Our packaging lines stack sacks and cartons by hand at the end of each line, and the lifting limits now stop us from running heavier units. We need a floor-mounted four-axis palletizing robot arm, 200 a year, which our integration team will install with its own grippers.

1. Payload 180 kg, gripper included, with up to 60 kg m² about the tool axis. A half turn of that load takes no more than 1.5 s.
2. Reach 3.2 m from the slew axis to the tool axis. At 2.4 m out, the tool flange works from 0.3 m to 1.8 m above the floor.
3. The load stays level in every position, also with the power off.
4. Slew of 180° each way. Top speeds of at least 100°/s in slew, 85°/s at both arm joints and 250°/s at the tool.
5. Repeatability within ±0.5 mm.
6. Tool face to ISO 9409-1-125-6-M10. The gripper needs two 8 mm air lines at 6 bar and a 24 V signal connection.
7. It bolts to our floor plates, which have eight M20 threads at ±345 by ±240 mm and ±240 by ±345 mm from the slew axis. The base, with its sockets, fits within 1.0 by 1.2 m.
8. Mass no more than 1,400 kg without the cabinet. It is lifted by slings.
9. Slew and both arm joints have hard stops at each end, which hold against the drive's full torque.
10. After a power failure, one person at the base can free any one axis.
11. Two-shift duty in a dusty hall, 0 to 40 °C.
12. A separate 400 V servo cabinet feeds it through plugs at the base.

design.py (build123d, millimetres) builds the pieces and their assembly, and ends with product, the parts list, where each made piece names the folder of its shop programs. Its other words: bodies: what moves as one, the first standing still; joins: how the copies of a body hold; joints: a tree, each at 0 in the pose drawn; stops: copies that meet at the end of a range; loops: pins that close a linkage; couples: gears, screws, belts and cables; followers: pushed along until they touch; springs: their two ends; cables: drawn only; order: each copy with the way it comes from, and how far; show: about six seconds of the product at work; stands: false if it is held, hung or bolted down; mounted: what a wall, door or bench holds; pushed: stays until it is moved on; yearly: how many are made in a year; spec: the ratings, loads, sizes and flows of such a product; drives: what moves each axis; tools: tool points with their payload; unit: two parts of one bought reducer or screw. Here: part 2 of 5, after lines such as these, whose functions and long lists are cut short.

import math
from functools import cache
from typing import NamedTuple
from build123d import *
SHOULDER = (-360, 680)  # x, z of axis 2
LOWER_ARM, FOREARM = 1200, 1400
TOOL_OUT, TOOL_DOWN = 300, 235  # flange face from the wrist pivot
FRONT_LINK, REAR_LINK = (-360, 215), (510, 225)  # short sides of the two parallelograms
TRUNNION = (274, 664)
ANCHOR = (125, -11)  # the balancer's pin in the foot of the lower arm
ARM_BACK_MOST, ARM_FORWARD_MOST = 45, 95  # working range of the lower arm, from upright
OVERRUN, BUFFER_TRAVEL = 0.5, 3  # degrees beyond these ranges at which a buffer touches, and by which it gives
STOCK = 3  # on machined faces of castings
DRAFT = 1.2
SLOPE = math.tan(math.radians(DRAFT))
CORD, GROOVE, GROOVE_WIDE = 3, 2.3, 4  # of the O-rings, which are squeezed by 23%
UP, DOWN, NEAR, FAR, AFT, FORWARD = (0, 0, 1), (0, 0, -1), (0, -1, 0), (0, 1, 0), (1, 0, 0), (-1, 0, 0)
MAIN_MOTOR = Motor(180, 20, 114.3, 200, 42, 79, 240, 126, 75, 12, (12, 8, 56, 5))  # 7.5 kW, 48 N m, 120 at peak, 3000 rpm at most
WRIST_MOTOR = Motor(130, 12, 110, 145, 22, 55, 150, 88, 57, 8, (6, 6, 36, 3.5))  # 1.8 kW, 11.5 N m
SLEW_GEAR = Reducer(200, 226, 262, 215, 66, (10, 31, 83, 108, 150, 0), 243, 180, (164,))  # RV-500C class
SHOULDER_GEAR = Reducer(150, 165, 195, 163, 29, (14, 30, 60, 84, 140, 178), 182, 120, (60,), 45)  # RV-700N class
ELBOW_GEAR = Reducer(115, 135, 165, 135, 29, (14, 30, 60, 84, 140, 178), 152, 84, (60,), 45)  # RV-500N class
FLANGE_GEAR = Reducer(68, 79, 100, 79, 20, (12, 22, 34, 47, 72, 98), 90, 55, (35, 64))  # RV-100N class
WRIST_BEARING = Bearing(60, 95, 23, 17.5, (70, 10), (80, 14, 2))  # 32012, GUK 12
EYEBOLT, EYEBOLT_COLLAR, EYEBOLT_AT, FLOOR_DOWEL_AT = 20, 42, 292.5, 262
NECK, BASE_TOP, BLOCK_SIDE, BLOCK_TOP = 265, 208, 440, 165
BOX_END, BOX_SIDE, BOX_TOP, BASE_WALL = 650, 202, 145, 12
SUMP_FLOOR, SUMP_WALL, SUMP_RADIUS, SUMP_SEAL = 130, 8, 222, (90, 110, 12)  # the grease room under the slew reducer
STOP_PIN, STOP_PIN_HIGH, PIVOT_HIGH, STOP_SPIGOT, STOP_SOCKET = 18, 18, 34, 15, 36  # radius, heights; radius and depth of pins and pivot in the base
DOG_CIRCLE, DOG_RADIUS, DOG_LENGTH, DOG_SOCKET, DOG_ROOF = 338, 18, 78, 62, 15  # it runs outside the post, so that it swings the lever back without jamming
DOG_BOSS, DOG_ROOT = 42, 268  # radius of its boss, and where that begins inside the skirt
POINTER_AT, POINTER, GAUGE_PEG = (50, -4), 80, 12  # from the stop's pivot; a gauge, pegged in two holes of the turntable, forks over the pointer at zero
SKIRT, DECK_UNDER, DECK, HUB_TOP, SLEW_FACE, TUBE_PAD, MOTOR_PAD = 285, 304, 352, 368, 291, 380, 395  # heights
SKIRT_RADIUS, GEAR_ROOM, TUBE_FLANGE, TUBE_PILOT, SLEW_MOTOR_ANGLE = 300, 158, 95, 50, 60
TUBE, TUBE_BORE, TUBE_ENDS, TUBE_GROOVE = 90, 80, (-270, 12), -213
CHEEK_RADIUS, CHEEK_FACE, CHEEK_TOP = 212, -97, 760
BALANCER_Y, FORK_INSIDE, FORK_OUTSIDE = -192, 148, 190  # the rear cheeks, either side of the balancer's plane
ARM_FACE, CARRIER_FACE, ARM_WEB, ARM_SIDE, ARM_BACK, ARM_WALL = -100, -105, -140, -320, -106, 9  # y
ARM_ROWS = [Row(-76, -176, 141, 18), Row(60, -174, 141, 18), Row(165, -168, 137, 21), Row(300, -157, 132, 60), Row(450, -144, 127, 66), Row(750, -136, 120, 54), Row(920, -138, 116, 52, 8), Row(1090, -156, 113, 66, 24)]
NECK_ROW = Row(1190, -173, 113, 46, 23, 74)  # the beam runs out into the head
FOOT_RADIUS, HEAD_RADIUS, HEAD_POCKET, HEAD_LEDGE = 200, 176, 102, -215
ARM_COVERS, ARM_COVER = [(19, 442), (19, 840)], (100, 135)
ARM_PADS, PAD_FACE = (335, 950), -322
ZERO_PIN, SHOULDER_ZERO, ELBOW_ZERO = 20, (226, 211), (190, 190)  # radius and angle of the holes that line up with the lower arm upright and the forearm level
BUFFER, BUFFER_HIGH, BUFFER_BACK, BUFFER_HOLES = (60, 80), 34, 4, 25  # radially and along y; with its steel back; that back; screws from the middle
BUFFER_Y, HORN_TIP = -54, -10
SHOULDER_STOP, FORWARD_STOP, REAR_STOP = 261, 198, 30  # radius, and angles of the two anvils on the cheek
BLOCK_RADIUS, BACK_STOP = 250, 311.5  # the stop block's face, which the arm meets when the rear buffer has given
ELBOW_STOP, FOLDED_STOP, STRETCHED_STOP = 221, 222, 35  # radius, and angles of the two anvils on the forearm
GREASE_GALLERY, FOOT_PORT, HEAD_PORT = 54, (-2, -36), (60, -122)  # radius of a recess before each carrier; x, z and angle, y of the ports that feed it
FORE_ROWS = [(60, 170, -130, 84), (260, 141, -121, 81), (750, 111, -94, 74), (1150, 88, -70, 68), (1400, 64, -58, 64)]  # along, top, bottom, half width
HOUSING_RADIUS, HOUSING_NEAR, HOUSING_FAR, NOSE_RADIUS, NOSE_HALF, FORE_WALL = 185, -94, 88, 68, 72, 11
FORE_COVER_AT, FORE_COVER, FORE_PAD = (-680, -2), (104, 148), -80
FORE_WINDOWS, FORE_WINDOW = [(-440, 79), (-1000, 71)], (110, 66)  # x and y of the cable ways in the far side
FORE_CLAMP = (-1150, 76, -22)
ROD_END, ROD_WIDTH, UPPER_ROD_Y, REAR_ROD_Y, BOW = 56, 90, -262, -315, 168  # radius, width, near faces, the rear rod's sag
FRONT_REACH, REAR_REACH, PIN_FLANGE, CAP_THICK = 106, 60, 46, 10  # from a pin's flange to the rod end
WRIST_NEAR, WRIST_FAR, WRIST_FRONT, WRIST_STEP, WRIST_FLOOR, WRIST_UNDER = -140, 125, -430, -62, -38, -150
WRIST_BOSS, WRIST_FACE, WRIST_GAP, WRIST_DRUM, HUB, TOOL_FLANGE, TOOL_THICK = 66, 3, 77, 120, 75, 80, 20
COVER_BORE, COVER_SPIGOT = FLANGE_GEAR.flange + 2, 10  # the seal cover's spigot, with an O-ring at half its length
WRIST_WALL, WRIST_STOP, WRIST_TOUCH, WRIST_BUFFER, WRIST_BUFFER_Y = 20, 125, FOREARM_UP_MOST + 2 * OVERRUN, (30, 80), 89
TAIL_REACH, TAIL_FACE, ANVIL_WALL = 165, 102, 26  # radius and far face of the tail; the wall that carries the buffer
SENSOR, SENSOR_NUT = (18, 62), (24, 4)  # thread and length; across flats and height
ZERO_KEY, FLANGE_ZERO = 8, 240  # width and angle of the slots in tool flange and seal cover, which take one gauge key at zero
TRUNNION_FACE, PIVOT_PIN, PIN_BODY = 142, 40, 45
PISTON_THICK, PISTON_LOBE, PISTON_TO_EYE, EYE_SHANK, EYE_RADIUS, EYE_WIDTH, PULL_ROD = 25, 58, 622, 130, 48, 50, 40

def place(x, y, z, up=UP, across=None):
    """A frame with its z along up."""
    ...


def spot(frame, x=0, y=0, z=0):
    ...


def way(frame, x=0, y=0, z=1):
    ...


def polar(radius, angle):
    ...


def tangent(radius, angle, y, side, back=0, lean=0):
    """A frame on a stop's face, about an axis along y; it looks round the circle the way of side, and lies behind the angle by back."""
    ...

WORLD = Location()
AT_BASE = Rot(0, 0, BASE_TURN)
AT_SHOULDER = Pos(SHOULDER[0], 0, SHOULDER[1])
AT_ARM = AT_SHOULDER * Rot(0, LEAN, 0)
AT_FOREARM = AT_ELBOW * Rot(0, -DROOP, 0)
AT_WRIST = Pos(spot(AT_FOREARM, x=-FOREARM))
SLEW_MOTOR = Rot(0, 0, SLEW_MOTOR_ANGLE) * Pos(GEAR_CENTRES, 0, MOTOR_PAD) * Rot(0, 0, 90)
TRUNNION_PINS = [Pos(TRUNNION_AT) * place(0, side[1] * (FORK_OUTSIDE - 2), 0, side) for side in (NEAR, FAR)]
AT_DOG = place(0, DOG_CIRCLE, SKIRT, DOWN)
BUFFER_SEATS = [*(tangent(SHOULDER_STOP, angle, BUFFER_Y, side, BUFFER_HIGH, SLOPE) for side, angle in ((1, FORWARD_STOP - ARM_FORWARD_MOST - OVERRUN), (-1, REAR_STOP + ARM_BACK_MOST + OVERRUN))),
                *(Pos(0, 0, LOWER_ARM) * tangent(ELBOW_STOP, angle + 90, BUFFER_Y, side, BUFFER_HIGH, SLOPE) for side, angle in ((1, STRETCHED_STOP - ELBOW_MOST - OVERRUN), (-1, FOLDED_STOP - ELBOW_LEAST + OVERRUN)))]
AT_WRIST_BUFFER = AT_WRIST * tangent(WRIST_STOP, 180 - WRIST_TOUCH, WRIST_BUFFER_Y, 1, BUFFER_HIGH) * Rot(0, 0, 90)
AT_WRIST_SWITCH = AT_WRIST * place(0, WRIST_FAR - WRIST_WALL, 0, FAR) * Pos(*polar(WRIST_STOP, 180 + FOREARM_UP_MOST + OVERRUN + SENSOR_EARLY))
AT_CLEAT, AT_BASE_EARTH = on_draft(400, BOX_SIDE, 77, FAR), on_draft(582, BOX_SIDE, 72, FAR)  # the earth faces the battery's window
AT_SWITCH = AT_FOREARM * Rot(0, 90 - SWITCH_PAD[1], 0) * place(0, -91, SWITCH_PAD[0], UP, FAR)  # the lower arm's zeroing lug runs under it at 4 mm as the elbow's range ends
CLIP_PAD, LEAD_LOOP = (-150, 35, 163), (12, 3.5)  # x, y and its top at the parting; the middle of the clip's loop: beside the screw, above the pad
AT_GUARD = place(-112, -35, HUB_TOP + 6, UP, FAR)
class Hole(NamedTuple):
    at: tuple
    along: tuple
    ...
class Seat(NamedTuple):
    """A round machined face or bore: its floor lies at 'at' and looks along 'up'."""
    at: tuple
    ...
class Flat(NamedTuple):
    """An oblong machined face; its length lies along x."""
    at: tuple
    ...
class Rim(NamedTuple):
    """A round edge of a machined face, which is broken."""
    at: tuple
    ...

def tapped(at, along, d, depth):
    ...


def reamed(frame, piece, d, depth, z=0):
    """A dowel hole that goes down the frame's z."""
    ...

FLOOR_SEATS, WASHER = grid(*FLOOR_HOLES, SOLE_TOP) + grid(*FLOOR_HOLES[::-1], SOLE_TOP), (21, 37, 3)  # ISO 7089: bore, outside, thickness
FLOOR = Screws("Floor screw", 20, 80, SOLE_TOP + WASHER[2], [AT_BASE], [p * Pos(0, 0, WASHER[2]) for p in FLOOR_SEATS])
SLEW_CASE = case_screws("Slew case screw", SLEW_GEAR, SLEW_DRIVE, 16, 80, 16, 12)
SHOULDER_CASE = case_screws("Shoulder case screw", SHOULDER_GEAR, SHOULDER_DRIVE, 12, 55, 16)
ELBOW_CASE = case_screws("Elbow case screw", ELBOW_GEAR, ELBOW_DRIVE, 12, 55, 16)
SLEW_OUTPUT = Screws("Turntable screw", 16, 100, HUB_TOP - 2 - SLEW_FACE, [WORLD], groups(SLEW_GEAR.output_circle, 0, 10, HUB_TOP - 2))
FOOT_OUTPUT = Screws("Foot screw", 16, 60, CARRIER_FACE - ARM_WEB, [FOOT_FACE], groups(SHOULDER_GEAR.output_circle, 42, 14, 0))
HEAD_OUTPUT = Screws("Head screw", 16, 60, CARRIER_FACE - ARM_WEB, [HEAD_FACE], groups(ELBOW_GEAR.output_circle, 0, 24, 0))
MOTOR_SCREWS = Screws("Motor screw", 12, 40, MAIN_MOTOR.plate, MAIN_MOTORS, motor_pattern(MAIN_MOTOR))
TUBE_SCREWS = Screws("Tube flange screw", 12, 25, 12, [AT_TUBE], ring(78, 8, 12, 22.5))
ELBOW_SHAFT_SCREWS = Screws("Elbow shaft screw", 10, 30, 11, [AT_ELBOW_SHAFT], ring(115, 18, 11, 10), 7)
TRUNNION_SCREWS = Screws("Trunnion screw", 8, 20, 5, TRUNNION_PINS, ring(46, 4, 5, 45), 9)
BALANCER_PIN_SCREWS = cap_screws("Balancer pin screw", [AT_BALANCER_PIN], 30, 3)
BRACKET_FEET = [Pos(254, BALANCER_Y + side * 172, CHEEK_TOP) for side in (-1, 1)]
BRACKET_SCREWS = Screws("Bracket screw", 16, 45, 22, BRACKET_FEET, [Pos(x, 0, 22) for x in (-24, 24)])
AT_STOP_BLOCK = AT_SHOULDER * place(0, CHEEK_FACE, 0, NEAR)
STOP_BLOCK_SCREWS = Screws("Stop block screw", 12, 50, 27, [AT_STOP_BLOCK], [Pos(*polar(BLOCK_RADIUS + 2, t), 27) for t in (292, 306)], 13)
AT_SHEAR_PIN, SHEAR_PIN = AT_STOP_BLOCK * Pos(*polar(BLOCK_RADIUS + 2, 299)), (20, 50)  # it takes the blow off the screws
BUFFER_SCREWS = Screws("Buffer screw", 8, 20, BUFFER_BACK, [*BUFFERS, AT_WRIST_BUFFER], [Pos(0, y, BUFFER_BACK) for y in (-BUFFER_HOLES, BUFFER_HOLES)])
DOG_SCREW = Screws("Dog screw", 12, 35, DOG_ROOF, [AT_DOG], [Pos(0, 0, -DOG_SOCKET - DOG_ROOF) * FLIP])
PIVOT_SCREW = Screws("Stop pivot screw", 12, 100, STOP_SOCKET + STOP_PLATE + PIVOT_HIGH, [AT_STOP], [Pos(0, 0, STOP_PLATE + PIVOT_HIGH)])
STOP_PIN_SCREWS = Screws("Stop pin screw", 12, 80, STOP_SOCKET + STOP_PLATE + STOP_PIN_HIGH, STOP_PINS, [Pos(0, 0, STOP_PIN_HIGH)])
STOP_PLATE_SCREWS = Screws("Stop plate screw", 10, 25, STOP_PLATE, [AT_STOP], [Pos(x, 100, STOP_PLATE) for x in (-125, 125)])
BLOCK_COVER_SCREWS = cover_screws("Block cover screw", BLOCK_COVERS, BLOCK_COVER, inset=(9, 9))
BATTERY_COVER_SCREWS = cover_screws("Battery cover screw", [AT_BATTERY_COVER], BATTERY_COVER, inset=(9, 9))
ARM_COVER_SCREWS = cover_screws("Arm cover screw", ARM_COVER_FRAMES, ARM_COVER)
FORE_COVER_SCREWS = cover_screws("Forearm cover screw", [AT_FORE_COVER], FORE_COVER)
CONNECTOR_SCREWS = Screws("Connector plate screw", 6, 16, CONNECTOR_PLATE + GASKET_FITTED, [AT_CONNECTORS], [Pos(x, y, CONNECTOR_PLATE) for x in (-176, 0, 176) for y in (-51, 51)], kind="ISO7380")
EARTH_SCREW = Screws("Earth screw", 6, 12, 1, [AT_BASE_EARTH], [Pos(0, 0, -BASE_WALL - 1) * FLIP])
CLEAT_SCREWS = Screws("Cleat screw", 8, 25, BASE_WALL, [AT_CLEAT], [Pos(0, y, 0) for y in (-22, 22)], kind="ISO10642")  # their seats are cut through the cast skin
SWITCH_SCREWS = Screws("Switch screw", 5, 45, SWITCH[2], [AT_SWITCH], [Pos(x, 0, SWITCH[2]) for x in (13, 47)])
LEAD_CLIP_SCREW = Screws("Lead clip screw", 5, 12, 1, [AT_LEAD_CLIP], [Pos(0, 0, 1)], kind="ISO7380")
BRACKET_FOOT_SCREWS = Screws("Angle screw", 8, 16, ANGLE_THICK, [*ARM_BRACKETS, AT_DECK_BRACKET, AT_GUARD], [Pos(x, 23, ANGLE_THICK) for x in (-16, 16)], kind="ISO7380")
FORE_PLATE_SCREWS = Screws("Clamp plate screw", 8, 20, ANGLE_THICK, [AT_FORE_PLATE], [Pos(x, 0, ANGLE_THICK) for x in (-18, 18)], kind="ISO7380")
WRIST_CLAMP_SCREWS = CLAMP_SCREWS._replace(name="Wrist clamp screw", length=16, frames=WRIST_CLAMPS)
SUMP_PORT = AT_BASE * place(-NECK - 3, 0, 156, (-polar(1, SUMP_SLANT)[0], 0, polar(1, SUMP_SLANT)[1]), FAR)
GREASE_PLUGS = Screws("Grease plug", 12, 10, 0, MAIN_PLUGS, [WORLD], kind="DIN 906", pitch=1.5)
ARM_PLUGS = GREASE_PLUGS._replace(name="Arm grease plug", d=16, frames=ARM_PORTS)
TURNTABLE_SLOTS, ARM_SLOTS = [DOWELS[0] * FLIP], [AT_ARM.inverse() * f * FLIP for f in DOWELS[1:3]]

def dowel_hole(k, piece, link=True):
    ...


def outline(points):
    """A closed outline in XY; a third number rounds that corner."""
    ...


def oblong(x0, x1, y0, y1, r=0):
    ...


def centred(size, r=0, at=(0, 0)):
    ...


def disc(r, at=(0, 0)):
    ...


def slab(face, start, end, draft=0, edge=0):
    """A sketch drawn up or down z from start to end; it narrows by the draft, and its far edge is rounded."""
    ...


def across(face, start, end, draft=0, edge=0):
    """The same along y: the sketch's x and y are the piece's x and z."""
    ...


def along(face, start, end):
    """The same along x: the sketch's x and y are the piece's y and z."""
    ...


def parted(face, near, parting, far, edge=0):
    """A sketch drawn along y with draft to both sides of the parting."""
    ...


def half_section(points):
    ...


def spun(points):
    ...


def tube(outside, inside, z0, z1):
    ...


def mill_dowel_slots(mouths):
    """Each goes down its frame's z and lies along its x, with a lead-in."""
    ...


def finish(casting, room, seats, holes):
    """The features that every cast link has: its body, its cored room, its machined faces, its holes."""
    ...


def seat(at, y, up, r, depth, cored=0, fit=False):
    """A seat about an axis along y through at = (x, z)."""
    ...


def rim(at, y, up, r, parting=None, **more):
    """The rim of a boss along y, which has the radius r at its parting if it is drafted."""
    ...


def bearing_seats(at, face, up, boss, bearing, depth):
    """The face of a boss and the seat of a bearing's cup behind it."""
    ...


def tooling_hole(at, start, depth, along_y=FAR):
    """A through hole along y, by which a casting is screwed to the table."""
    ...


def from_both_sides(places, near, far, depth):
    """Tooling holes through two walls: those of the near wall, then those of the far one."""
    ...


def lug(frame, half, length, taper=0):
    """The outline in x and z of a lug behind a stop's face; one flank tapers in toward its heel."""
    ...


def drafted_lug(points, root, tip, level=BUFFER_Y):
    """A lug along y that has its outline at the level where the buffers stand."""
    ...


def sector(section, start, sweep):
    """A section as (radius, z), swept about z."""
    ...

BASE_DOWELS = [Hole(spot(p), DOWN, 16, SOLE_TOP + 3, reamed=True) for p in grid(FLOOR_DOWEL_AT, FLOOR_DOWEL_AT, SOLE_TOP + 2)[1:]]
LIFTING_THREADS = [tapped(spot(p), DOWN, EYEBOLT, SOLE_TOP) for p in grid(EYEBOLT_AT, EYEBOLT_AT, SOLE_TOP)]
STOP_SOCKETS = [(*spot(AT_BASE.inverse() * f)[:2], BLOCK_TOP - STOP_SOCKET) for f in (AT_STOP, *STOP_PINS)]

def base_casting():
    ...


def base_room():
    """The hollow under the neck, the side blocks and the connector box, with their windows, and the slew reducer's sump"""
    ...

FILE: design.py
BASE_SEATS = [Flat((145, 0, 0), DOWN, 1060, 900, STOCK), Seat((0, 0, BASE_TOP), UP, NECK + 4, STOCK, SLEW_GEAR.body - 4),
              Seat((0, 0, 160), UP, SLEW_GEAR.body, BASE_TOP - 160, SLEW_GEAR.body - 4, True), *(Seat(spot(p), UP, 19, 2) for p in FLOOR_SEATS),
              *(Seat(hole.at, UP, EYEBOLT_COLLAR / 2, 2) for hole in LIFTING_THREADS),
              Seat((0, 0, SUMP_FLOOR - SUMP_SEAL[2]), UP, SUMP_SEAL[1] / 2, SUMP_SEAL[2], SUMP_SEAL[1] / 2 - 5, True), *(Seat(at, UP, STOP_SPIGOT, STOP_SOCKET, fit=True) for at in STOP_SOCKETS)]
SUMP_WAY = Hole(spot(AT_BASE.inverse() * SUMP_PORT, z=2), way(AT_BASE.inverse() * SUMP_PORT, z=-1), 10.5, 52, GREASE_PLUGS.d, 17, GREASE_PLUGS.pitch)
BASE_HOLES = [*FLOOR.clear(above=-WASHER[2]), *BASE_DOWELS, *LIFTING_THREADS, *SLEW_CASE.tapped(AT_BASE, through=45),
              SUMP_WAY, *PIVOT_SCREW.tapped(AT_BASE), *STOP_PIN_SCREWS.tapped(AT_BASE), *STOP_PLATE_SCREWS.tapped(AT_BASE, through=22),
              *(h for s in (BLOCK_COVER_SCREWS, BATTERY_COVER_SCREWS, CONNECTOR_SCREWS) for h in s.tapped(AT_BASE, through=BASE_WALL + 3)),
              *CLEAT_SCREWS.clear(AT_BASE, above=0.2), tapped(spot(AT_BASE.inverse() * AT_BASE_EARTH), way(AT_BASE.inverse() * AT_BASE_EARTH, z=-1), EARTH_SCREW.d, BASE_WALL + 3)]


def make_base():
    with BuildPart() as base:
        finish(base_casting(), base_room(), BASE_SEATS, BASE_HOLES)
    return base.part


# ---------------------------------------------------------------- turntable
CHEEK_SIDE = [(-335, DECK - 7), (-160, DECK - 7), (-148, 892, CHEEK_RADIUS - 1), (-894, 892, CHEEK_RADIUS)]
CHEEK_FRONT = [(CHEEK_FACE, 330), (222, 330), (132, 640, 120), (-40, 900), (CHEEK_FACE, 900)]  # y, z: the far side leans in
NEAR_CHEEK = [(-22, DECK - 7), (176, DECK - 7), (176, DECK + 1), (267, 376, 8), (267, 505, 60), (291, 565, 6), (343, 571, 6), (334, 690, 200), (318, CHEEK_TOP + STOCK), (196, CHEEK_TOP + STOCK), (192, 722, 30)]
FAR_CHEEK = [(205, DECK - 7), (285, DECK - 7), (285, 520, 60), (342, 600, 40), (334, 690, 200), (318, CHEEK_TOP + STOCK), (200, CHEEK_TOP + STOCK)]
DECK_PLAN = [(-300, CHEEK_FACE, 10), (-150, -310, 30), (-60, -332, 20), (-25, -382, 10), (184, -382, 8), (184, -200), (270, -60), (60, 290, 40), (-215, 280, 20), (-318, 130, 40)]
FAR_BUTTRESS = [(-86, DECK - 7), (62, DECK - 7), (52, DECK + 14, 30), (BALANCER_Y + FORK_OUTSIDE - 4, 598), (BALANCER_Y + FORK_INSIDE + 4, 598),  # y, z
                (BALANCER_Y + FORK_INSIDE + 4, 480), (-78, DECK + 14, 30)]
ANVIL_REACH, ANVIL_FAR = SHOULDER_STOP + BUFFER[0] / 2, BUFFER_Y + BUFFER[1] / 2 + 1
ZERO_LUG = [polar(200, FORWARD_STOP), (*polar(ANVIL_REACH, FORWARD_STOP), 3), (*polar(ANVIL_REACH, 204), 14), (*polar(246, 216), 60), polar(212, 234)]  # about the shoulder; its top is the forward anvil, a block as wide as the buffer, without blends
REAR_ANVIL = [polar(200, REAR_STOP), (*polar(ANVIL_REACH, REAR_STOP), 3), (*polar(274, REAR_STOP - 5), 12), (*polar(224, 8), 80), polar(202, -4)]
DECK_ZERO_HOLE = Hole(spot(AT_STOP_BLOCK, *polar(*SHOULDER_ZERO)), FAR, ZERO_PIN, ANVIL_FAR - CHEEK_FACE + 2, reamed=True)
DRUM, DRUM_RELIEF, DRUM_WALL, ROOT_FILLET = 200, 170, 10, 20  # round the shoulder reducer's screws; its grease room, and that room's wall
SLEW_ZERO_HOLES = [Hole((x, BALANCER_Y - FORK_OUTSIDE, 326), FAR, GAUGE_PEG, 24, reamed=True) for x in (0, 160)]
SKIRT_BOSSES = [(polar(290, 179), 30), (polar(296, 249), 24)]
DOG_BOSS_PLAN = (-DOG_BOSS, DOG_BOSS, DOG_ROOT, DOG_CIRCLE + DOG_BOSS, DOG_BOSS)
DECK_RIBS = [(38, 11), (82, 11), (128, 18), (170, 30), (201, 26), (262, 11)]  # angle and width; between them the deck is open below
DECK_CELLS = [274 + 22.5 * k for k in range(6)]  # closed by a floor, as a box under the balancer's cheeks
NEAR_RECESS = [(52, 386, 10), (226, 392, 14), (226, 590, 30), (196, 622, 14), (172, 610, 30)]  # in the near cheek's inner face
DECK_DRAINS = [Hole((*polar(255, t), DECK), DOWN, 8, depth) for t, depth in ((-24, 72), (28, 72), (110, 20), (210, 20), (255, 20), (290, 72))]
CHEEK_TOOLING = [tooling_hole((x, z), BALANCER_Y + y, 44) for y in (-FORK_OUTSIDE, FORK_INSIDE) for x, z in ((245, 440), (212, 735))]
MOTOR_FACE_Y = CARRIER_FACE + SHOULDER_GEAR.levels[5]
MOTOR_RECESS, MOTOR_SEAT, MOTOR_WALL = 128, 118, 35  # the motor's screws end blind in its wall


@cache
def turntable_casting():
    with BuildPart() as cheek:
        add(across(outline(CHEEK_SIDE), CHEEK_FACE, 230))
        add(along(outline(CHEEK_FRONT), -700, -100), mode=Mode.INTERSECT)
        fillet([e for e in cheek.edges() if e.bounding_box().min.Y > CHEEK_FACE + 20 and e.bounding_box().size.Z > 20], 22)
        fillet([e for e in cheek.faces().sort_by(Axis.Y)[0].edges() if e.center().Z > DECK], 5)
    with BuildPart() as root:  # the cheek's fillet on the hub
        add([cheek.part, slab(disc(500), DECK - 2, HUB_TOP)])
        fillet(root.faces().filter_by_position(Axis.Z, HUB_TOP, HUB_TOP).sort_by(SortBy.AREA)[-1].inner_wires()[0].edges(), ROOT_FILLET)
        add(slab(oblong(-204, -120, -130, 110, 8), DECK - 2, HUB_TOP + 2 * ROOT_FILLET), mode=Mode.INTERSECT)
        add(slab(disc(214), DECK - 2, HUB_TOP + 2 * ROOT_FILLET), mode=Mode.INTERSECT)
    back = CARRIER_FACE + SHOULDER_GEAR.levels[4] + 3 + DRUM_WALL
    drum = [(0, -60), (DRUM, -60), (DRUM, -2, 6), (DRUM_RELIEF + DRUM_WALL, 6, 10), (DRUM_RELIEF + DRUM_WALL, back, 12), (0, back)]
    with BuildPart() as table:
        add(slab(disc(SKIRT_RADIUS), SKIRT - STOCK, DECK, edge=4))
        add(slab(outline(DECK_PLAN), DECK_UNDER, DECK, edge=4))
        add(slab(outline([(-352, CHEEK_FACE - 3, 10), (-200, CHEEK_FACE - 3), (-130, 200), (-260, 300, 20), (-352, 300, 15)]), 332, DECK, edge=4))  # lifting ledge
        add(slab(oblong(*DOG_BOSS_PLAN), SKIRT - STOCK, SKIRT + DOG_SOCKET + DOG_ROOF, edge=4))
        add([slab(disc(r, at), SKIRT - STOCK, DECK - 6, edge=4) for at, r in SKIRT_BOSSES])
        add(slab(disc(215), DECK - 2, HUB_TOP, edge=8))
        add(AT_GUARD * slab(oblong(-34, 34, -4, 42, 6), -12, 0))  # keeps the guard's screws out of the gear room
        add(slab(disc(TUBE_FLANGE + 1), DECK, TUBE_PAD + STOCK))
        add(SLEW_MOTOR * slab(centred((184, 184), 18), 320 - MOTOR_PAD, STOCK))
        add([cheek.part, root.part, AT_SHOULDER * place(0, 0, 0, FAR) * spun(drum)])
        add(across(disc(MOTOR_RECESS - 3, SHOULDER), 0, MOTOR_FACE_Y + STOCK))
        add([AT_SHOULDER * across(outline(anvil), CHEEK_FACE + 1, ANVIL_FAR, edge=2) for anvil in (ZERO_LUG, REAR_ANVIL)])
        add(across(outline(NEAR_CHEEK), BALANCER_Y - FORK_INSIDE, BALANCER_Y - FORK_OUTSIDE, edge=4))
        add(across(outline(NEAR_RECESS), BALANCER_Y - FORK_INSIDE + 1, BALANCER_Y - FORK_OUTSIDE + 16, edge=8), mode=Mode.SUBTRACT)
        add(across(outline(FAR_CHEEK), BALANCER_Y + FORK_INSIDE, BALANCER_Y + FORK_OUTSIDE, edge=4))
        add([along(outline(FAR_BUTTRESS), x, x + 20) for x in (206, 260)])
        add(across(outline([(170, 335), (262, 345), (262, 385, 10), (215, 385, 10), (205, DECK + 8)]), BALANCER_Y - FORK_INSIDE - 10, -150))  # tie behind the deck
        add(across(disc(MOTOR_RECESS, SHOULDER), MOTOR_FACE_Y + STOCK, 260), mode=Mode.SUBTRACT)
        add(across(disc(30 - STOCK, TRUNNION), BALANCER_Y - FORK_OUTSIDE, BALANCER_Y + FORK_OUTSIDE), mode=Mode.SUBTRACT)
    return table.part


def gear_room(gear, at, face, relief):
    """The cored room of a reducer's case and of its motor's pilot, about an axis along y; it widens to relief behind the case's screws."""
    _, _, seat_z, spigot, back, motor = (CARRIER_FACE + z for z in gear.levels)
    pilot = MAIN_MOTOR.pilot / 2 - STOCK
    profile = [(0, face - 40), (gear.flange, face - 40), (gear.flange, seat_z - STOCK), (gear.body - STOCK, seat_z - STOCK), (gear.body - STOCK, spigot + 1), (gear.body + 2, spigot + 6),
               (gear.body + 2, spigot + 14), (relief, spigot + 17), (relief, back + 3, 3), (pilot, back + 3), (pilot, motor + 40), (0, motor + 40)]
    return place(at[0], 0, at[1], FAR) * spun(profile)


def gear_seats(gear, at, face):
    """Flange and H7 pilot of the reducer, face and H7 pilot of the motor; the two pilots are coaxial within 0.02."""
    seat_y, spigot, back = (CARRIER_FACE + z for z in gear.levels[2:5])
    pilot = MAIN_MOTOR.pilot / 2
    return [seat(at, seat_y, NEAR, gear.flange + STOCK, seat_y - face, gear.body - STOCK), seat(at, spigot + 7, NEAR, gear.body, spigot + 7 - seat_y, gear.body - STOCK, True),
            seat(at, MOTOR_FACE_Y, FAR, MOTOR_SEAT, STOCK, pilot - STOCK), seat(at, back + 2, FAR, pilot, MOTOR_FACE_Y - back - 2, pilot - STOCK, True)]


@cache
def turntable_room():
    """Gear rooms, the hollow under the shoulder with its two windows, and pockets under the deck"""
    with BuildPart() as gears:
        revolve(half_section([(0, 240), (GEAR_ROOM, 240), (GEAR_ROOM, DECK, 4), (TUBE / 2 + 2, DECK), (TUBE / 2 + 2, 420), (0, 420)]), Axis.Z)
        add(SLEW_MOTOR * spun([(0, -95), (48, -95, 4), (48, -14), (54, -12), (54, 40), (0, 40)]))
    with BuildPart() as hollow:
        add(across(outline([(-326, DECK + 6, 8), (-176, DECK + 6, 8), (-171, 600, 3), (-250, 482, 150), (-455, 496, 6)]), CHEEK_FACE + 18, 210))
        add(place(SHOULDER[0], 0, SHOULDER[1], FAR) * tube(CHEEK_RADIUS - 16, MOTOR_RECESS + 14, MOTOR_FACE_Y - 21, 215))
        add(AT_SHOULDER * place(0, 0, 0, NEAR) * sector([(DRUM_RELIEF + DRUM_WALL + 1, -10, 4), (210, -10, 6), (210, -215), (DRUM_RELIEF + DRUM_WALL + 1, -215)], 160, 88))
        add(across(outline([(-440, 490), (-330, 400), (-180, 400), (-173, 597), (-215, 620), (-300, 530), (-420, 530)]), MOTOR_FACE_Y - 21, 210))
        add(along(outline([(CHEEK_FACE, 330), (207, 330), (117, 638, 106), (60, 724), (CHEEK_FACE, 724)]), -700, -100), mode=Mode.INTERSECT)
        add(slab(oblong(-700, -173, CHEEK_FACE + 18, 300, 24), 330, 760), mode=Mode.INTERSECT)
        add(across(disc(DRUM + 7, SHOULDER), CHEEK_FACE, -4, edge=6), mode=Mode.SUBTRACT)
        add(AT_STOP_BLOCK * slab(outline([polar(224, 284), (*polar(282, 287), 14), (*polar(284, 313), 14), polar(224, 316)]), 0, -46), mode=Mode.SUBTRACT)
        add(across(centred((54, 58), 20, (-338, 412)), CHEEK_FACE - 40, CHEEK_FACE + 30))
        add(place(-412, 52, 424, (-1, 0, -0.98), FAR) * slab(centred((92, 66), 28), -35, 40))
    with BuildSketch() as bays:
        Circle(286)
        Circle(210, mode=Mode.SUBTRACT)
        add([Rot(0, 0, angle) * oblong(0, 300, -wide / 2, wide / 2) for angle, wide in DECK_RIBS], mode=Mode.SUBTRACT)
        fillet(bays.vertices(), 16)
    with BuildPart() as pockets:
        add([slab(bay, 250, DECK - 16, edge=10) for bay in bays.faces().sort_by(SortBy.AREA)[:-1]])
        add([sector([(210, SKIRT + 20, 5), (286, SKIRT + 20, 5), (286, DECK - 20, 5), (210, DECK - 20, 5)], t - 9.5, 19) for t in DECK_CELLS])
        add([slab(disc(18, polar(254, t)), 250, 310) for t in DECK_CELLS])
        add(SLEW_MOTOR * slab(oblong(-80, 80, -80, -24, 8), 300 - MOTOR_PAD, -36))
        add([SLEW_MOTOR * slab(disc(60), -160, 0), slab(oblong(*DOG_BOSS_PLAN), 240, DECK)], mode=Mode.SUBTRACT)
    return [gears.part, gear_room(SHOULDER_GEAR, SHOULDER, CHEEK_FACE, DRUM_RELIEF), hollow.part, *pockets.solids(), AT_DOG * slab(disc(DOG_SEAT.cored), 40, STOCK - DOG_SOCKET)]


DOG_SEAT = Seat(spot(AT_DOG, z=-DOG_SOCKET), DOWN, DOG_RADIUS, DOG_SOCKET, DOG_RADIUS - STOCK, True)
TRUNNION_SPOT = (63, 2)  # radius and depth
SHOULDER_SEATS = gear_seats(SHOULDER_GEAR, SHOULDER, CHEEK_FACE)
TURNTABLE_SEATS = [Seat((0, 0, SKIRT), DOWN, DOG_CIRCLE + DOG_BOSS + 4, STOCK, GEAR_ROOM), DOG_SEAT, Seat((0, 0, SLEW_FACE), DOWN, SLEW_GEAR.carrier, SLEW_FACE - SKIRT, GEAR_ROOM, True),
                   Seat(spot(SLEW_MOTOR), UP, 128, STOCK, 54), Seat(spot(SLEW_MOTOR, z=-15), UP, MAIN_MOTOR.pilot / 2, 15, 48, True),
                   Seat((0, 0, TUBE_PAD), UP, TUBE_FLANGE + 2, MOTOR_PAD - TUBE_PAD, TUBE / 2 + 2), Seat((0, 0, TUBE_PAD - GROOVE), UP, TUBE_PILOT + GROOVE_WIDE, GROOVE, TUBE / 2 + 2),
                   Seat((0, 0, DECK - 1), UP, TUBE_PILOT, TUBE_PAD - GROOVE - DECK + 1, TUBE / 2 + 2, True),
                   *(Seat(spot(p), UP, 14, 2) for p in SLEW_OUTPUT.pattern), *(Flat(spot(f), UP, 150, 58, STOCK) for f in BRACKET_FEET),
                   *SHOULDER_SEATS,
                   *(s for f in TRUNNION_PINS for s in (Seat(spot(f), way(f), *TRUNNION_SPOT, 30 - STOCK), Seat(spot(f, z=-41), way(f), 30, 41, 30 - STOCK, True)))]
TURNTABLE_RIMS = [rim(SHOULDER, CHEEK_FACE, NEAR, SHOULDER_SEATS[0].r, inside=True), *(Rim(spot(f, z=TRUNNION_SPOT[1]), way(f), TRUNNION_SPOT[0], True) for f in TRUNNION_PINS)]
TURNTABLE_HOLES = [*SLEW_OUTPUT.clear(), dowel_hole(5, WORLD, False), *MOTOR_SCREWS.tapped(WORLD, 0, 1),
                   *GREASE_PLUGS.tapped(WORLD, 0, 2, 3, through=MOTOR_WALL), *DOG_SCREW.clear(WORLD), reamed(AT_SHEAR_PIN, WORLD, SHEAR_PIN[0], SHEAR_PIN[1] / 2),
                   *(h for s in (SHOULDER_CASE, TUBE_SCREWS, TRUNNION_SCREWS, BRACKET_SCREWS, STOP_BLOCK_SCREWS) for h in s.tapped(WORLD)),
                   *BRACKET_FOOT_SCREWS.tapped(WORLD, 2, through=28), *BRACKET_FOOT_SCREWS.tapped(WORLD, 3), DECK_ZERO_HOLE, *DECK_DRAINS, *CHEEK_TOOLING, *SLEW_ZERO_HOLES]


def make_turntable():
    with BuildPart() as table:
        finish(turntable_casting(), turntable_room(), TURNTABLE_SEATS, TURNTABLE_HOLES)
        mill_dowel_slots(TURNTABLE_SLOTS)
    return table.part


# ---------------------------------------------------------------- lower arm
ARM_PARTING, FORK_GAP = ARM_BACK - 18, EYE_WIDTH / 2 + 3
FORK_PLATE = [(-62, 130), (-62, -54, 30), (55, -58, 60), (132, -102, 20), (196, -92, 8), (190, -68, 8), (152, -68, 8), (180, 22, 38), (77, 32, 30), (25, 72, 30), (25, 130)]
FOOT_OPENING = [(-160, -90), (-154, 104, 24), (-62, 104, 24), (-62, 40), (25, 40), (25, 127, 12), (160, 127), (160, -90)]  # over the front screws, and the balancer's fork
FRONT_SWEEP = [(ARM_WEB, -90), (ARM_WEB, -72), (-280, -36, 70), (-288, 50, 200), (ARM_SIDE - 5, 150), (ARM_SIDE - 5, -90)]  # y, z: the front wall's edge, down to the foot
RIM_POCKETS, HEAD_POCKETS = [(228, 27), (270, 76)], [(3, 51), (66, 51), *((60 * k + 3, 54) for k in range(2, 6))]  # start and sweep
ARM_ZERO_HOLES = [Hole(spot(f * place(0, y, 0, NEAR), *polar(*at)), FAR, ZERO_PIN, depth, reamed=True) for f, y, at, depth in ((WORLD, -166, SHOULDER_ZERO, 28), (Pos(0, 0, LOWER_ARM), -174, ELBOW_ZERO, 70))]
ARM_TOOLING = [tooling_hole((226, 34), ARM_WEB + 1, 36), *(tooling_hole(at, ARM_BACK, 14, NEAR) for at in ARM_COVERS)]
FOOT_NEAR, FOOT_TAPS = ARM_WEB - 5, [(-57, -68), (-22, -170)]

HORNS = [[*lug(a, BUFFER[0] / 2 + 0.5, 0)[:2], *lug(b, BUFFER[0] / 2 + 0.5, 0)[:2]] for a, b in (BUFFER_SEATS[:2], BUFFER_SEATS[2:])]
BACK_LUG = tangent(BLOCK_RADIUS - 10, BACK_STOP + ARM_BACK_MOST + OVERRUN + BUFFER_TRAVEL, 0, -1)
BOSS_RELIEF = spot(Rot(0, -ARM_BACK_MOST - OVERRUN - BUFFER_TRAVEL, 0), REAR_LINK[0], 0, REAR_LINK[1])[::2]  # where the brackets' bosses end up at the back stop
EYE_RELIEF = spot(Pos(0, 0, LOWER_ARM) * Rot(0, ARM_FORWARD_MOST + OVERRUN + BUFFER_TRAVEL, 0), REAR_LINK[0], 0, REAR_LINK[1])[::2]  # where the rear rod's eye ends up at the forward stop
RELIEF_FLOOR, BOSS_ROOM = REAR_ROD_Y + ROD_WIDTH + CAP_THICK + 5, 63
HEAD_AT = (0, LOWER_ARM)
HEAD_FACET = place(0, 0, LOWER_ARM, NEAR) * Rot(0, 0, 157) * Pos(161, 0, 210) * Rot(0, 78, 0)


def arm_section(row, wall=0):
    back, side, f, r = ARM_BACK - wall, ARM_SIDE + row.sunk + wall, row.front + wall, row.rear - wall
    deep, round_ = min(32, 0.75 * (row.bevel - row.lean)), 14 - wall / 2
    return Pos(0, 0, row.z) * outline([(f, back, 18 - wall), (f + row.lean, side + deep - wall / 2, round_), (f + row.bevel - wall / 2, side, round_), (r - 30 + wall / 2, side, round_),
                                       (r - 180 * SLOPE, side + 25 - wall / 2, round_), (r, back, 18 - wall)])


@cache
def lower_arm_casting():
    with BuildSketch() as recess:
        SlotArc(Edge.make_three_point_arc(*(polar(SHOULDER_GEAR.output_circle, t) for t in (256, 282, 308))), 42)
    screw_recess = recess.face()
    with BuildPart() as arm:
        loft([arm_section(row) for row in ARM_ROWS])
        loft([arm_section(row) for row in (ARM_ROWS[-1], NECK_ROW)], ruled=True)
        add(across(outline(FOOT_OPENING), ARM_WEB, ARM_SIDE - 5), mode=Mode.SUBTRACT)
        add(along(outline(FRONT_SWEEP), -200, FOOT_OPENING[1][0] + 1), mode=Mode.SUBTRACT)
        add(across(disc(FOOT_RADIUS), ARM_FACE + STOCK, FOOT_NEAR, edge=5))
        add(across(screw_recess, ARM_WEB - 2, FOOT_NEAR - 1), mode=Mode.SUBTRACT)
        add(across(outline([(-62, 120), (-62, -54, 30), (25, -56, 20), (25, 135), (-40, 135)]), ARM_WEB, ARM_SIDE + 28))  # post
        add(across(outline(FORK_PLATE), ARM_SIDE + 30, ARM_SIDE))
        add(across(disc(38, ANCHOR), ARM_SIDE + 10, BALANCER_Y - FORK_GAP, edge=3))
        add(across(disc(38, ANCHOR), ARM_WEB, BALANCER_Y + FORK_GAP, edge=3))
        add(across(outline([(-120, -128, 8), (-208, -143, 22), (-224, -104, 22), (-164, -60), (-140, -60)]), ARM_WEB - 1, ARM_ZERO_HOLES[0].at[1], edge=4))  # it passes over the stop block
        add(across(outline([*lug(BACK_LUG, 48, 0)[:2], (170, 80), (256, 52, 20)]), ARM_BACK, ARM_WEB + 1))  # back stop
        add([drafted_lug(horn, ARM_BACK - 8, HORN_TIP) for horn in HORNS])
        add(place(0, 0, LOWER_ARM, NEAR) * spun([(0, -ARM_FACE - STOCK), (HEAD_RADIUS, -ARM_FACE - STOCK), (HEAD_RADIUS, 135, 20), (152, 246, 8), (0, 246)]))
        add(across(outline([(-148, LOWER_ARM - 66), (-209, LOWER_ARM - 58, 20), (-209, LOWER_ARM - 8, 20), (-152, LOWER_ARM + 6)]), ARM_BACK, ARM_ZERO_HOLES[1].at[1], edge=4))
        add(HEAD_FACET * slab(centred((56, 60), 8), -8, 0))
        add(across(outline([(100, 946), (192, 1012, 16), (180, 1110, 20), (100, 1160)]), ARM_BACK - 4, -238, edge=8))  # carries the horn
        add(across(outline([(100, 985), (196, 1050, 30), (184, 1186, 25), (100, 1204)]), -226, -240, edge=5))
        for z in ARM_PADS:
            add(across(centred((134, 64), 12, (14, z)), ARM_SIDE + 10, PAD_FACE))
        add([across(disc(140, HEAD_AT), HEAD_LEDGE - STOCK, ARM_SIDE - 10), across(disc(ROD_END + 2, EYE_RELIEF), RELIEF_FLOOR, ARM_SIDE - 10, -DRAFT)], mode=Mode.SUBTRACT)
        add([across(disc(BOSS_ROOM, BOSS_RELIEF), ARM_PARTING, end, -DRAFT) for end in (ARM_SIDE - 10, ARM_FACE)], mode=Mode.SUBTRACT)
    return arm.part


@cache
def lower_arm_room():
    """The hollow of the beam and its post, with three windows, and the pockets in the head"""
    with BuildPart() as room:
        loft([arm_section(row, ARM_WALL) for row in ARM_ROWS])
        add(across(outline([(-200, 118), (14, 118), (14, 141), (200, 141), (200, LOWER_ARM - 150), (-200, LOWER_ARM - 150)]), 0, ARM_SIDE), mode=Mode.INTERSECT)
        add(across(oblong(-50, 13, -40, 170, 16), ARM_WEB - 4, ARM_SIDE + 16))
        for at in ARM_COVERS:
            add(across(centred((62, 100), 24, at), ARM_SIDE + 30, ARM_SIDE - 40))
        add(along(centred((52, 80), 20, (-198, 168 + 12)), -215, -120))
        add([place(0, 0, LOWER_ARM, NEAR) * sector([(127, 60), (163, 60), (163, 135), (150, 198, 5), (127, 198, 5)], *span) for span in HEAD_POCKETS])
        add(across(centred((150, 24), at=(0, LOWER_ARM - 150)), ARM_BACK - ARM_WALL, -200))  # the lowest pocket opens into the beam
        add(across(outline([(85, 950, 6), (180, 1018, 10), (172, 1092, 6), (128, 1046, 20), (85, 1040, 6)]), -136, -226, edge=4))
        add([across(centred((400, 16), at=(0, SHOULDER_STOP)), ARM_BACK, ARM_BACK - 70), across(centred((110, 64), 16, (6, SHOULDER_STOP)), ARM_BACK, ARM_BACK - 24, edge=8)], mode=Mode.SUBTRACT)  # behind the horn
        add([across(disc(16, FOOT_PORT), ARM_BACK, ARM_SIDE), across(disc(BOSS_ROOM + ARM_WALL, BOSS_RELIEF), ARM_FACE, ARM_SIDE, -DRAFT)], mode=Mode.SUBTRACT)
        add(across(disc(ROD_END + 4 + ARM_WALL, EYE_RELIEF), ARM_SIDE, RELIEF_FLOOR + ARM_WALL, edge=8), mode=Mode.SUBTRACT)
    pockets = [place(0, 0, 0, NEAR) * sector([(160, 60), (190, 60), (190, 134, 6), (160, 134, 6)], *span) for span in RIM_POCKETS]
    return [room.part, *pockets, across(disc(HEAD_POCKET - STOCK, HEAD_AT), ARM_WEB - STOCK, ARM_SIDE - 40), across(disc(16, ANCHOR), -60, ARM_SIDE - 40)]


PIN_SEAT = seat(ANCHOR, BALANCER_Y - FORK_GAP + 2, NEAR, PIN_BODY / 2, BALANCER_Y - FORK_GAP - ARM_SIDE, fit=True)
PIN_END_BORE = Hole((ANCHOR[0], BALANCER_Y + FORK_GAP, ANCHOR[1]), FAR, PIVOT_PIN, CARRIER_FACE + 2 - BALANCER_Y - FORK_GAP, reamed=True)
LOWER_ARM_SEATS = [PIN_SEAT, seat((0, 0), ARM_FACE, FAR, FOOT_RADIUS + 3, STOCK), seat((0, 0), CARRIER_FACE, FAR, SHOULDER_GEAR.carrier, ARM_FACE - CARRIER_FACE, fit=True),
                   seat(HEAD_AT, ARM_FACE, FAR, HEAD_RADIUS + 3, STOCK), seat(HEAD_AT, CARRIER_FACE, FAR, ELBOW_GEAR.carrier, ARM_FACE - CARRIER_FACE, fit=True),
                   seat(HEAD_AT, HEAD_LEDGE, NEAR, 131, STOCK, HEAD_POCKET - STOCK), seat(HEAD_AT, HEAD_LEDGE + 9, NEAR, HEAD_POCKET, 9, HEAD_POCKET - STOCK, True),
                   seat(HEAD_AT, ARM_WEB, NEAR, HEAD_POCKET - STOCK - 1, STOCK), seat(ANCHOR, ARM_SIDE + 2, NEAR, 40, 2), seat(FOOT_PORT, ARM_SIDE + 1, NEAR, 12, 1),
                   *(seat(at, CARRIER_FACE - 3, FAR, GREASE_GALLERY, 3) for at in ((0, 0), HEAD_AT)),
                   *(Seat(spot(p), NEAR, 13.5, ARM_WEB - FOOT_NEAR) for p in FOOT_OUTPUT.seen_from(AT_ARM, ()))]
FOOT_WAY, HEAD_WAY = ARM_PLUGS.tapped(AT_ARM)
HEAD_FEED = polar(ELBOW_GEAR.grease_ways, HEAD_PORT[0])
GREASE_WAYS = [FOOT_WAY._replace(depth=110), Hole((FOOT_PORT[0], CARRIER_FACE, FOOT_PORT[1]), NEAR, FOOT_WAY.d, 110),
               HEAD_WAY._replace(depth=HEAD_RADIUS - ELBOW_GEAR.grease_ways + 1), Hole((HEAD_FEED[0], CARRIER_FACE, LOWER_ARM + HEAD_FEED[1]), NEAR, HEAD_WAY.d, CARRIER_FACE - HEAD_PORT[1] + 2)]
LOWER_ARM_HOLES = [*FOOT_OUTPUT.clear(AT_ARM), *HEAD_OUTPUT.clear(AT_ARM), PIN_END_BORE,
                   *ELBOW_SHAFT_SCREWS.tapped(AT_ARM), *BALANCER_PIN_SCREWS.tapped(AT_ARM), *ARM_COVER_SCREWS.tapped(AT_ARM, through=ARM_WALL), *BRACKET_FOOT_SCREWS.tapped(AT_ARM, 0, 1, through=12),
                   *(tapped((-30, PAD_FACE, z), FAR, 10, 17) for z in ARM_PADS), *GREASE_WAYS,
                   *(tapped((x, FOOT_NEAR, z), FAR, 8, 14) for x, z in FOOT_TAPS), *BUFFER_SCREWS.tapped(AT_ARM, 0, 1, 2, 3),
                   *ARM_ZERO_HOLES, *ARM_TOOLING]


def make_lower_arm():
    with BuildPart() as arm:
        finish(lower_arm_casting(), lower_arm_room(), LOWER_ARM_SEATS, LOWER_ARM_HOLES)
        mill_dowel_slots(ARM_SLOTS)
    return arm.part


# ---------------------------------------------------------------- forearm
NOSE_AT = (-FOREARM, 0)
NOSE_SEAT = 34  # depth of a nose bearing's seat
FORE_BOSSES, FORE_BAND = [(-332, -7), (-233, -3)], [(580, 124, -106), (780, 112, -95)]
FORE_LIFTING_HOLE = Hole((70, -24, 196), FAR, 20, 50)  # for a shackle, when the forearm is hung
FORE_TOOLING = from_both_sides([*FORE_BOSSES, (-1303, 0)], -86, 86, 40)
FORE_RECESS, RECESS_DRAFT = 150, 2
NOSE_CAST = NOSE_RADIUS + 1.5  # at the parting
FORE_ZERO_HOLE = Hole(spot(place(0, HOUSING_NEAR, 0, NEAR), *polar(*ELBOW_ZERO)), FAR, ZERO_PIN, 25, reamed=True)
FORE_STOPS = [tangent(ELBOW_STOP - 10, angle, BUFFER_Y, side) for side, angle in ((1, FOLDED_STOP), (-1, STRETCHED_STOP))]
TAIL_SIDE = [(-TAIL_REACH, 0, 3), (-TAIL_REACH, -24, 12), (-40, -52), (-40, 0)]  # about the nose


def fore_section(s, top, bottom, half, wall=0):
    w, t, b, r = half - wall, top - wall, bottom + wall, 22 - wall
    return Plane.YZ.offset(-s).location * outline([(-w, b + w * SLOPE, r), (0, b), (w, b + w * SLOPE, r), (w, t - w * SLOPE, r), (0, t), (-w, t - w * SLOPE, r)])


@cache
def forearm_casting():
    with BuildPart() as band:  # it carries the cover
        loft([fore_section(*row, -FORE_PAD) for row in FORE_BAND], ruled=True)
        add(Part() + [across(centred((190, 400), at=FORE_COVER_AT), 0, end, 6) for end in (-90, 90)], mode=Mode.INTERSECT)
    with BuildPart() as arm:
        loft([fore_section(*row) for row in FORE_ROWS])
        add(parted(disc(HOUSING_RADIUS + 1), HOUSING_NEAR, 0, HOUSING_FAR + STOCK, 5))
        add(parted(disc(NOSE_CAST, NOSE_AT), -NOSE_HALF - STOCK, 0, NOSE_HALF + STOCK))
        add(parted(outline([(-10, 160), (42, 228, 28), (104, 216, 25), (130, 110)]), -20, 0, 20, 8))  # lifting lug
        add(band.part)
        add([across(disc(15, at), -70, -85, 15, 2) for at in FORE_BOSSES])
        add(across(centred((80, 56), 14, (-250, 70)), 60, HOUSING_FAR, 8))  # for the clamp plate
        add(across(centred((76, 86), 10, (FORE_CLAMP[0], 0)), 58, FORE_CLAMP[1], 3))
        add(AT_FOREARM.inverse() * AT_SWITCH * slab(oblong(-2, 63, -20, 20, 8), 0, -60))
        add(across(oblong(CLIP_PAD[0] - 10, CLIP_PAD[0] + 22, CLIP_PAD[2] - 16, CLIP_PAD[2], 4), 0, CLIP_PAD[1] + 14, DRAFT, 2))
        add(across(disc(21, FORE_ZERO_HOLE.at[::2]), -50, HOUSING_NEAR, DRAFT, 2))
        add([drafted_lug([(*corner, 4) for corner in lug(f, 49, 78, side * 68)], 0, HOUSING_NEAR + 1) for f, side in zip(FORE_STOPS, (1, -1))])
        add(Pos(-FOREARM, 0, 0) * drafted_lug(TAIL_SIDE, 0, TAIL_FACE, WRIST_BUFFER_Y))
        add(across(disc(NOSE_RADIUS + 8, NOSE_AT), NOSE_HALF + STOCK, TAIL_FACE + 1, -DRAFT), mode=Mode.SUBTRACT)  # room for the wrist's boss
        add(across(disc(FORE_RECESS), HOUSING_FAR + STOCK, MOTOR_FACE_Y + STOCK, RECESS_DRAFT), mode=Mode.SUBTRACT)
    return arm.part


@cache
def forearm_room():
    """The hollow of the beam with three windows, the reducer's room and the nose's bore"""
    rows = [(100, 164, -128, 83), FORE_ROWS[1], *FORE_ROWS[2:4], (1338, 70, -61, 65)]
    with BuildPart() as room:
        loft([fore_section(*row, FORE_WALL) for row in rows])
        add([across(disc(HOUSING_RADIUS - 9), -100, 100), across(disc(20, FORE_ZERO_HOLE.at[::2]), -100, -54, edge=6)], mode=Mode.SUBTRACT)
        add(across(centred((64, 108), 24, FORE_COVER_AT), -40, FORE_PAD - 40))
        for x, _ in FORE_WINDOWS:
            add(across(centred(FORE_WINDOW, 30, (x, 2)), 30, 120))
    return [room.part, gear_room(ELBOW_GEAR, (0, 0), HOUSING_NEAR, 158), across(disc(WRIST_BEARING.outside / 2 - 5, NOSE_AT), -NOSE_HALF - 40, NOSE_HALF + 40)]


ELBOW_SEATS = gear_seats(ELBOW_GEAR, (0, 0), HOUSING_NEAR)
FOREARM_SEATS = [seat((0, 0), HOUSING_FAR, FAR, HOUSING_RADIUS + 3, STOCK, FORE_RECESS), *ELBOW_SEATS,
                 *(s for up in (NEAR, FAR) for s in bearing_seats(NOSE_AT, up[1] * NOSE_HALF, up, NOSE_RADIUS, WRIST_BEARING, NOSE_SEAT))]
FOREARM_RIMS = [rim((0, 0), HOUSING_NEAR, NEAR, ELBOW_SEATS[0].r, inside=True), rim((0, 0), HOUSING_FAR, FAR, FORE_RECESS - STOCK * math.tan(math.radians(RECESS_DRAFT)), inside=True),
                rim(NOSE_AT, -NOSE_HALF, NEAR, NOSE_CAST, 0), rim(NOSE_AT, NOSE_HALF, FAR, NOSE_CAST, 0, free=(-172, 128))]
FOREARM_HOLES = [*ELBOW_CASE.tapped(AT_FOREARM), *MOTOR_SCREWS.tapped(AT_FOREARM, 2), *GREASE_PLUGS.tapped(AT_FOREARM, 4, 5, through=MOTOR_WALL), *FORE_COVER_SCREWS.tapped(AT_FOREARM, through=17),
                 *SWITCH_SCREWS.tapped(AT_FOREARM), *FORE_PLATE_SCREWS.tapped(AT_FOREARM, through=25), *WRIST_CLAMP_SCREWS.tapped(AT_FOREARM, 0, through=20), *LEAD_CLIP_SCREW.tapped(AT_FOREARM, through=FORE_WALL + 9),
                 FORE_ZERO_HOLE, FORE_LIFTING_HOLE, *FORE_TOOLING]


def make_forearm():
    with BuildPart() as arm:
        finish(forearm_casting(), forearm_room(), FOREARM_SEATS, FOREARM_HOLES)
    return arm.part


# ---------------------------------------------------------------- wrist housing
WRIST_SIDE = [(WRIST_FRONT, WRIST_STEP, 8), (-212, WRIST_STEP, 6), (-212, -128, 6), (-183, -128, 20), (28, -56), (30, 30), (-255, 196, 60), (-330, 262), (-412, 236), (WRIST_FRONT, 120, 300)]
WRIST_FRONT_VIEW = [(WRIST_NEAR, -140), (WRIST_FAR, -140), (WRIST_FAR, 30, 10), (66, 34, 30), (-45, 88, 70), (-70, 180, 200), (-72, 280), (WRIST_NEAR, 280)]  # y, z
WRIST_PLAN = [(WRIST_FRONT - 1, WRIST_NEAR - 0.5, 42), (80, WRIST_NEAR - 0.5), (80, WRIST_FAR + 1), (-338, WRIST_FAR + 1, 30), (WRIST_FRONT - 1, 62, 30)]
HORN_BOSS, HORN_NEAR, HORN_FACE = ROD_END + 1, UPPER_ROD_Y + ROD_WIDTH + 4, UPPER_ROD_Y + ROD_WIDTH + FRONT_REACH
TOOL_AXIS = (-TOOL_OUT, 0)
WRIST_LIFTING_HOLES = [hole._replace(d=16) for hole in from_both_sides([(-97, -7)], WRIST_NEAR, WRIST_FAR, 24)]
WRIST_TOOLING = [tooling_hole((-352, 130), WRIST_NEAR, 24), *from_both_sides([(-TOOL_OUT, -28)], WRIST_NEAR, WRIST_FAR, 24)]
WRIST_DRAINS = [Hole((-203, y, -128), UP, 8, 24) for y in (-85, 85)]
WRIST_ANVIL = AT_WRIST.inverse() * AT_WRIST_BUFFER * Rot(0, 0, -90)
ANVIL_WALL_SIDE = [(-20, 16), (-56, 92, 10), (-142, 120, 10), (-186, 16, 4)]
SENSOR_FACE = AT_WRIST_SWITCH * Pos(0, 0, ANVIL_WALL)
SENSOR_HOLE = Hole(spot(AT_WRIST.inverse() * SENSOR_FACE), NEAR, SENSOR[0] - 1, ANVIL_WALL + 5, SENSOR[0], ANVIL_WALL + 3, 1)


@cache
def wrist_casting():
    with BuildPart() as wrist:
        add(across(outline(WRIST_SIDE), WRIST_NEAR, WRIST_FAR))
        add(along(outline(WRIST_FRONT_VIEW), -450, 80), mode=Mode.INTERSECT)
        add(slab(outline(WRIST_PLAN), 290, WRIST_STEP - 1, edge=16) + slab(oblong(-220, 80, WRIST_NEAR - 0.5, WRIST_FAR + 1), 0, -140), mode=Mode.INTERSECT)
        add(slab(outline([(-412, WRIST_NEAR + 20, 24), (-190, WRIST_NEAR + 20), (-190, WRIST_FAR - 20), (-332, WRIST_FAR - 20, 16), (-412, 52, 16)]), 300, WRIST_FLOOR + STOCK), mode=Mode.SUBTRACT)
        add(across(outline([(-200, -30), (-172, -50, 8), (-172, -140), (90, -140), (90, 300), (-200, 300)]), WRIST_NEAR + WRIST_WALL, WRIST_FAR - WRIST_WALL), mode=Mode.SUBTRACT)
        add(across(centred((50, 42), 9, (-131, -44)), WRIST_NEAR - 1, WRIST_NEAR + 21), mode=Mode.SUBTRACT)
        add(Pos(*TOOL_AXIS) * spun([(0, WRIST_UNDER - STOCK), (WRIST_DRUM, WRIST_UNDER - STOCK), (WRIST_DRUM, WRIST_STEP + 16), (0, WRIST_STEP + 16)]))
        add(slab(oblong(-300, -200, -112, 112, 10), -128, WRIST_STEP + 3))
        add(Pos(*TOOL_AXIS) * Rot(0, 0, 259) * along(oblong(-15, 15, -100, -70, 4), WRIST_DRUM - 8, WRIST_DRUM + 3))  # pad
        add(Pos(*TOOL_AXIS) * Rot(0, 0, FLANGE_ZERO) * slab(oblong(WRIST_DRUM - 8, WRIST_DRUM + 4, -8, 8, 3), WRIST_STEP + 4, WRIST_UNDER + 2))  # rib over the zeroing slot
        add(across(outline(ANVIL_WALL_SIDE), WRIST_FAR - WRIST_WALL, WRIST_FAR - WRIST_WALL + ANVIL_WALL, edge=3))
        add(across(outline(lug(WRIST_ANVIL, WRIST_BUFFER[1] / 2 + 1, 30)), WRIST_FAR, WRIST_BUFFER_Y - WRIST_BUFFER[0] / 2, edge=2))
        add(across(disc(WRIST_BOSS), WRIST_NEAR - WRIST_FACE - STOCK, -WRIST_GAP, edge=4))
        add(across(disc(WRIST_BOSS), WRIST_FAR + WRIST_FACE + STOCK, WRIST_GAP, edge=4))
        add(across(Pos(FRONT_LINK) * Rot(0, 0, 180) * disc(HORN_BOSS), HORN_NEAR - STOCK, HORN_FACE + STOCK, edge=2))
    return wrist.part


@cache
def wrist_room():
    """The reducer's room, two pockets behind it and the cored pivot bores"""
    gear, zero = FLANGE_GEAR, WRIST_FLOOR - FLANGE_GEAR.levels[5]
    seat_z, spigot, back = (zero + z for z in gear.levels[2:5])
    pilot = WRIST_MOTOR.pilot / 2 - STOCK
    profile = [(0, -190), (gear.flange - 1, -190), (gear.flange - 1, seat_z - STOCK), (gear.body - STOCK, seat_z - STOCK), (gear.body - STOCK, spigot + 1), (gear.body + 1.5, spigot + 5),
               (gear.body + 1.5, back + 2), (pilot, back + 2), (pilot, 0), (0, 0)]
    corners = [slab(outline([(-240, side * 102, 3), (-186, side * 102, 6), (-186, side * 36, 4), (-202, side * 36, 4), (-214, side * 66, 60)]), -10, -112) for side in (-1, 1)]
    return [Pos(*TOOL_AXIS) * spun(profile), *corners, across(disc(32), -190, 170), across(disc(24.5, FRONT_LINK), -210, -30)]


WRIST_NUT_SEAT = 102
WRIST_MOTOR_SEATS = [Seat((*TOOL_AXIS, WRIST_FLOOR), UP, 90, STOCK, 52), Seat((*TOOL_AXIS, -63), UP, WRIST_MOTOR.pilot / 2, WRIST_FLOOR + 63, 52, True)]
WRIST_SEATS = [Seat((*TOOL_AXIS, WRIST_UNDER), DOWN, WRIST_DRUM + 3, STOCK, FLANGE_GEAR.flange - 1), Seat((*TOOL_AXIS, -102), DOWN, COVER_BORE, 48, FLANGE_GEAR.body - STOCK, True),
               Seat((*TOOL_AXIS, -83), DOWN, FLANGE_GEAR.body, 19, FLANGE_GEAR.body - STOCK, True), *WRIST_MOTOR_SEATS,
               seat((0, 0), WRIST_NEAR - WRIST_FACE, NEAR, WRIST_BOSS + 3, STOCK, 32), seat((0, 0), -WRIST_GAP + 1, NEAR, 35, 67, 32, True),
               seat((0, 0), WRIST_FAR + WRIST_FACE, FAR, WRIST_BOSS + 3, STOCK, 32), seat((0, 0), WRIST_NUT_SEAT, FAR, 45, 26, 32, True), seat((0, 0), WRIST_GAP - 1, FAR, 35, 26, 32, True),
               seat(FRONT_LINK, HORN_NEAR, NEAR, ROD_END + 4, STOCK, 24.5), seat(FRONT_LINK, HORN_FACE, FAR, ROD_END + 4, STOCK, 24.5),
               seat(FRONT_LINK, HORN_FACE - 102, FAR, 27.5, 102, 24.5, True)]
WRIST_RIMS = [Rim((*TOOL_AXIS, WRIST_UNDER), DOWN, WRIST_DRUM), rim((0, 0), WRIST_NEAR - WRIST_FACE, NEAR, WRIST_BOSS), rim((0, 0), WRIST_FAR + WRIST_FACE, FAR, WRIST_BOSS, free=(-115, 185)),
              rim(FRONT_LINK, HORN_NEAR, NEAR, HORN_BOSS), rim(FRONT_LINK, HORN_FACE, FAR, HORN_BOSS)]
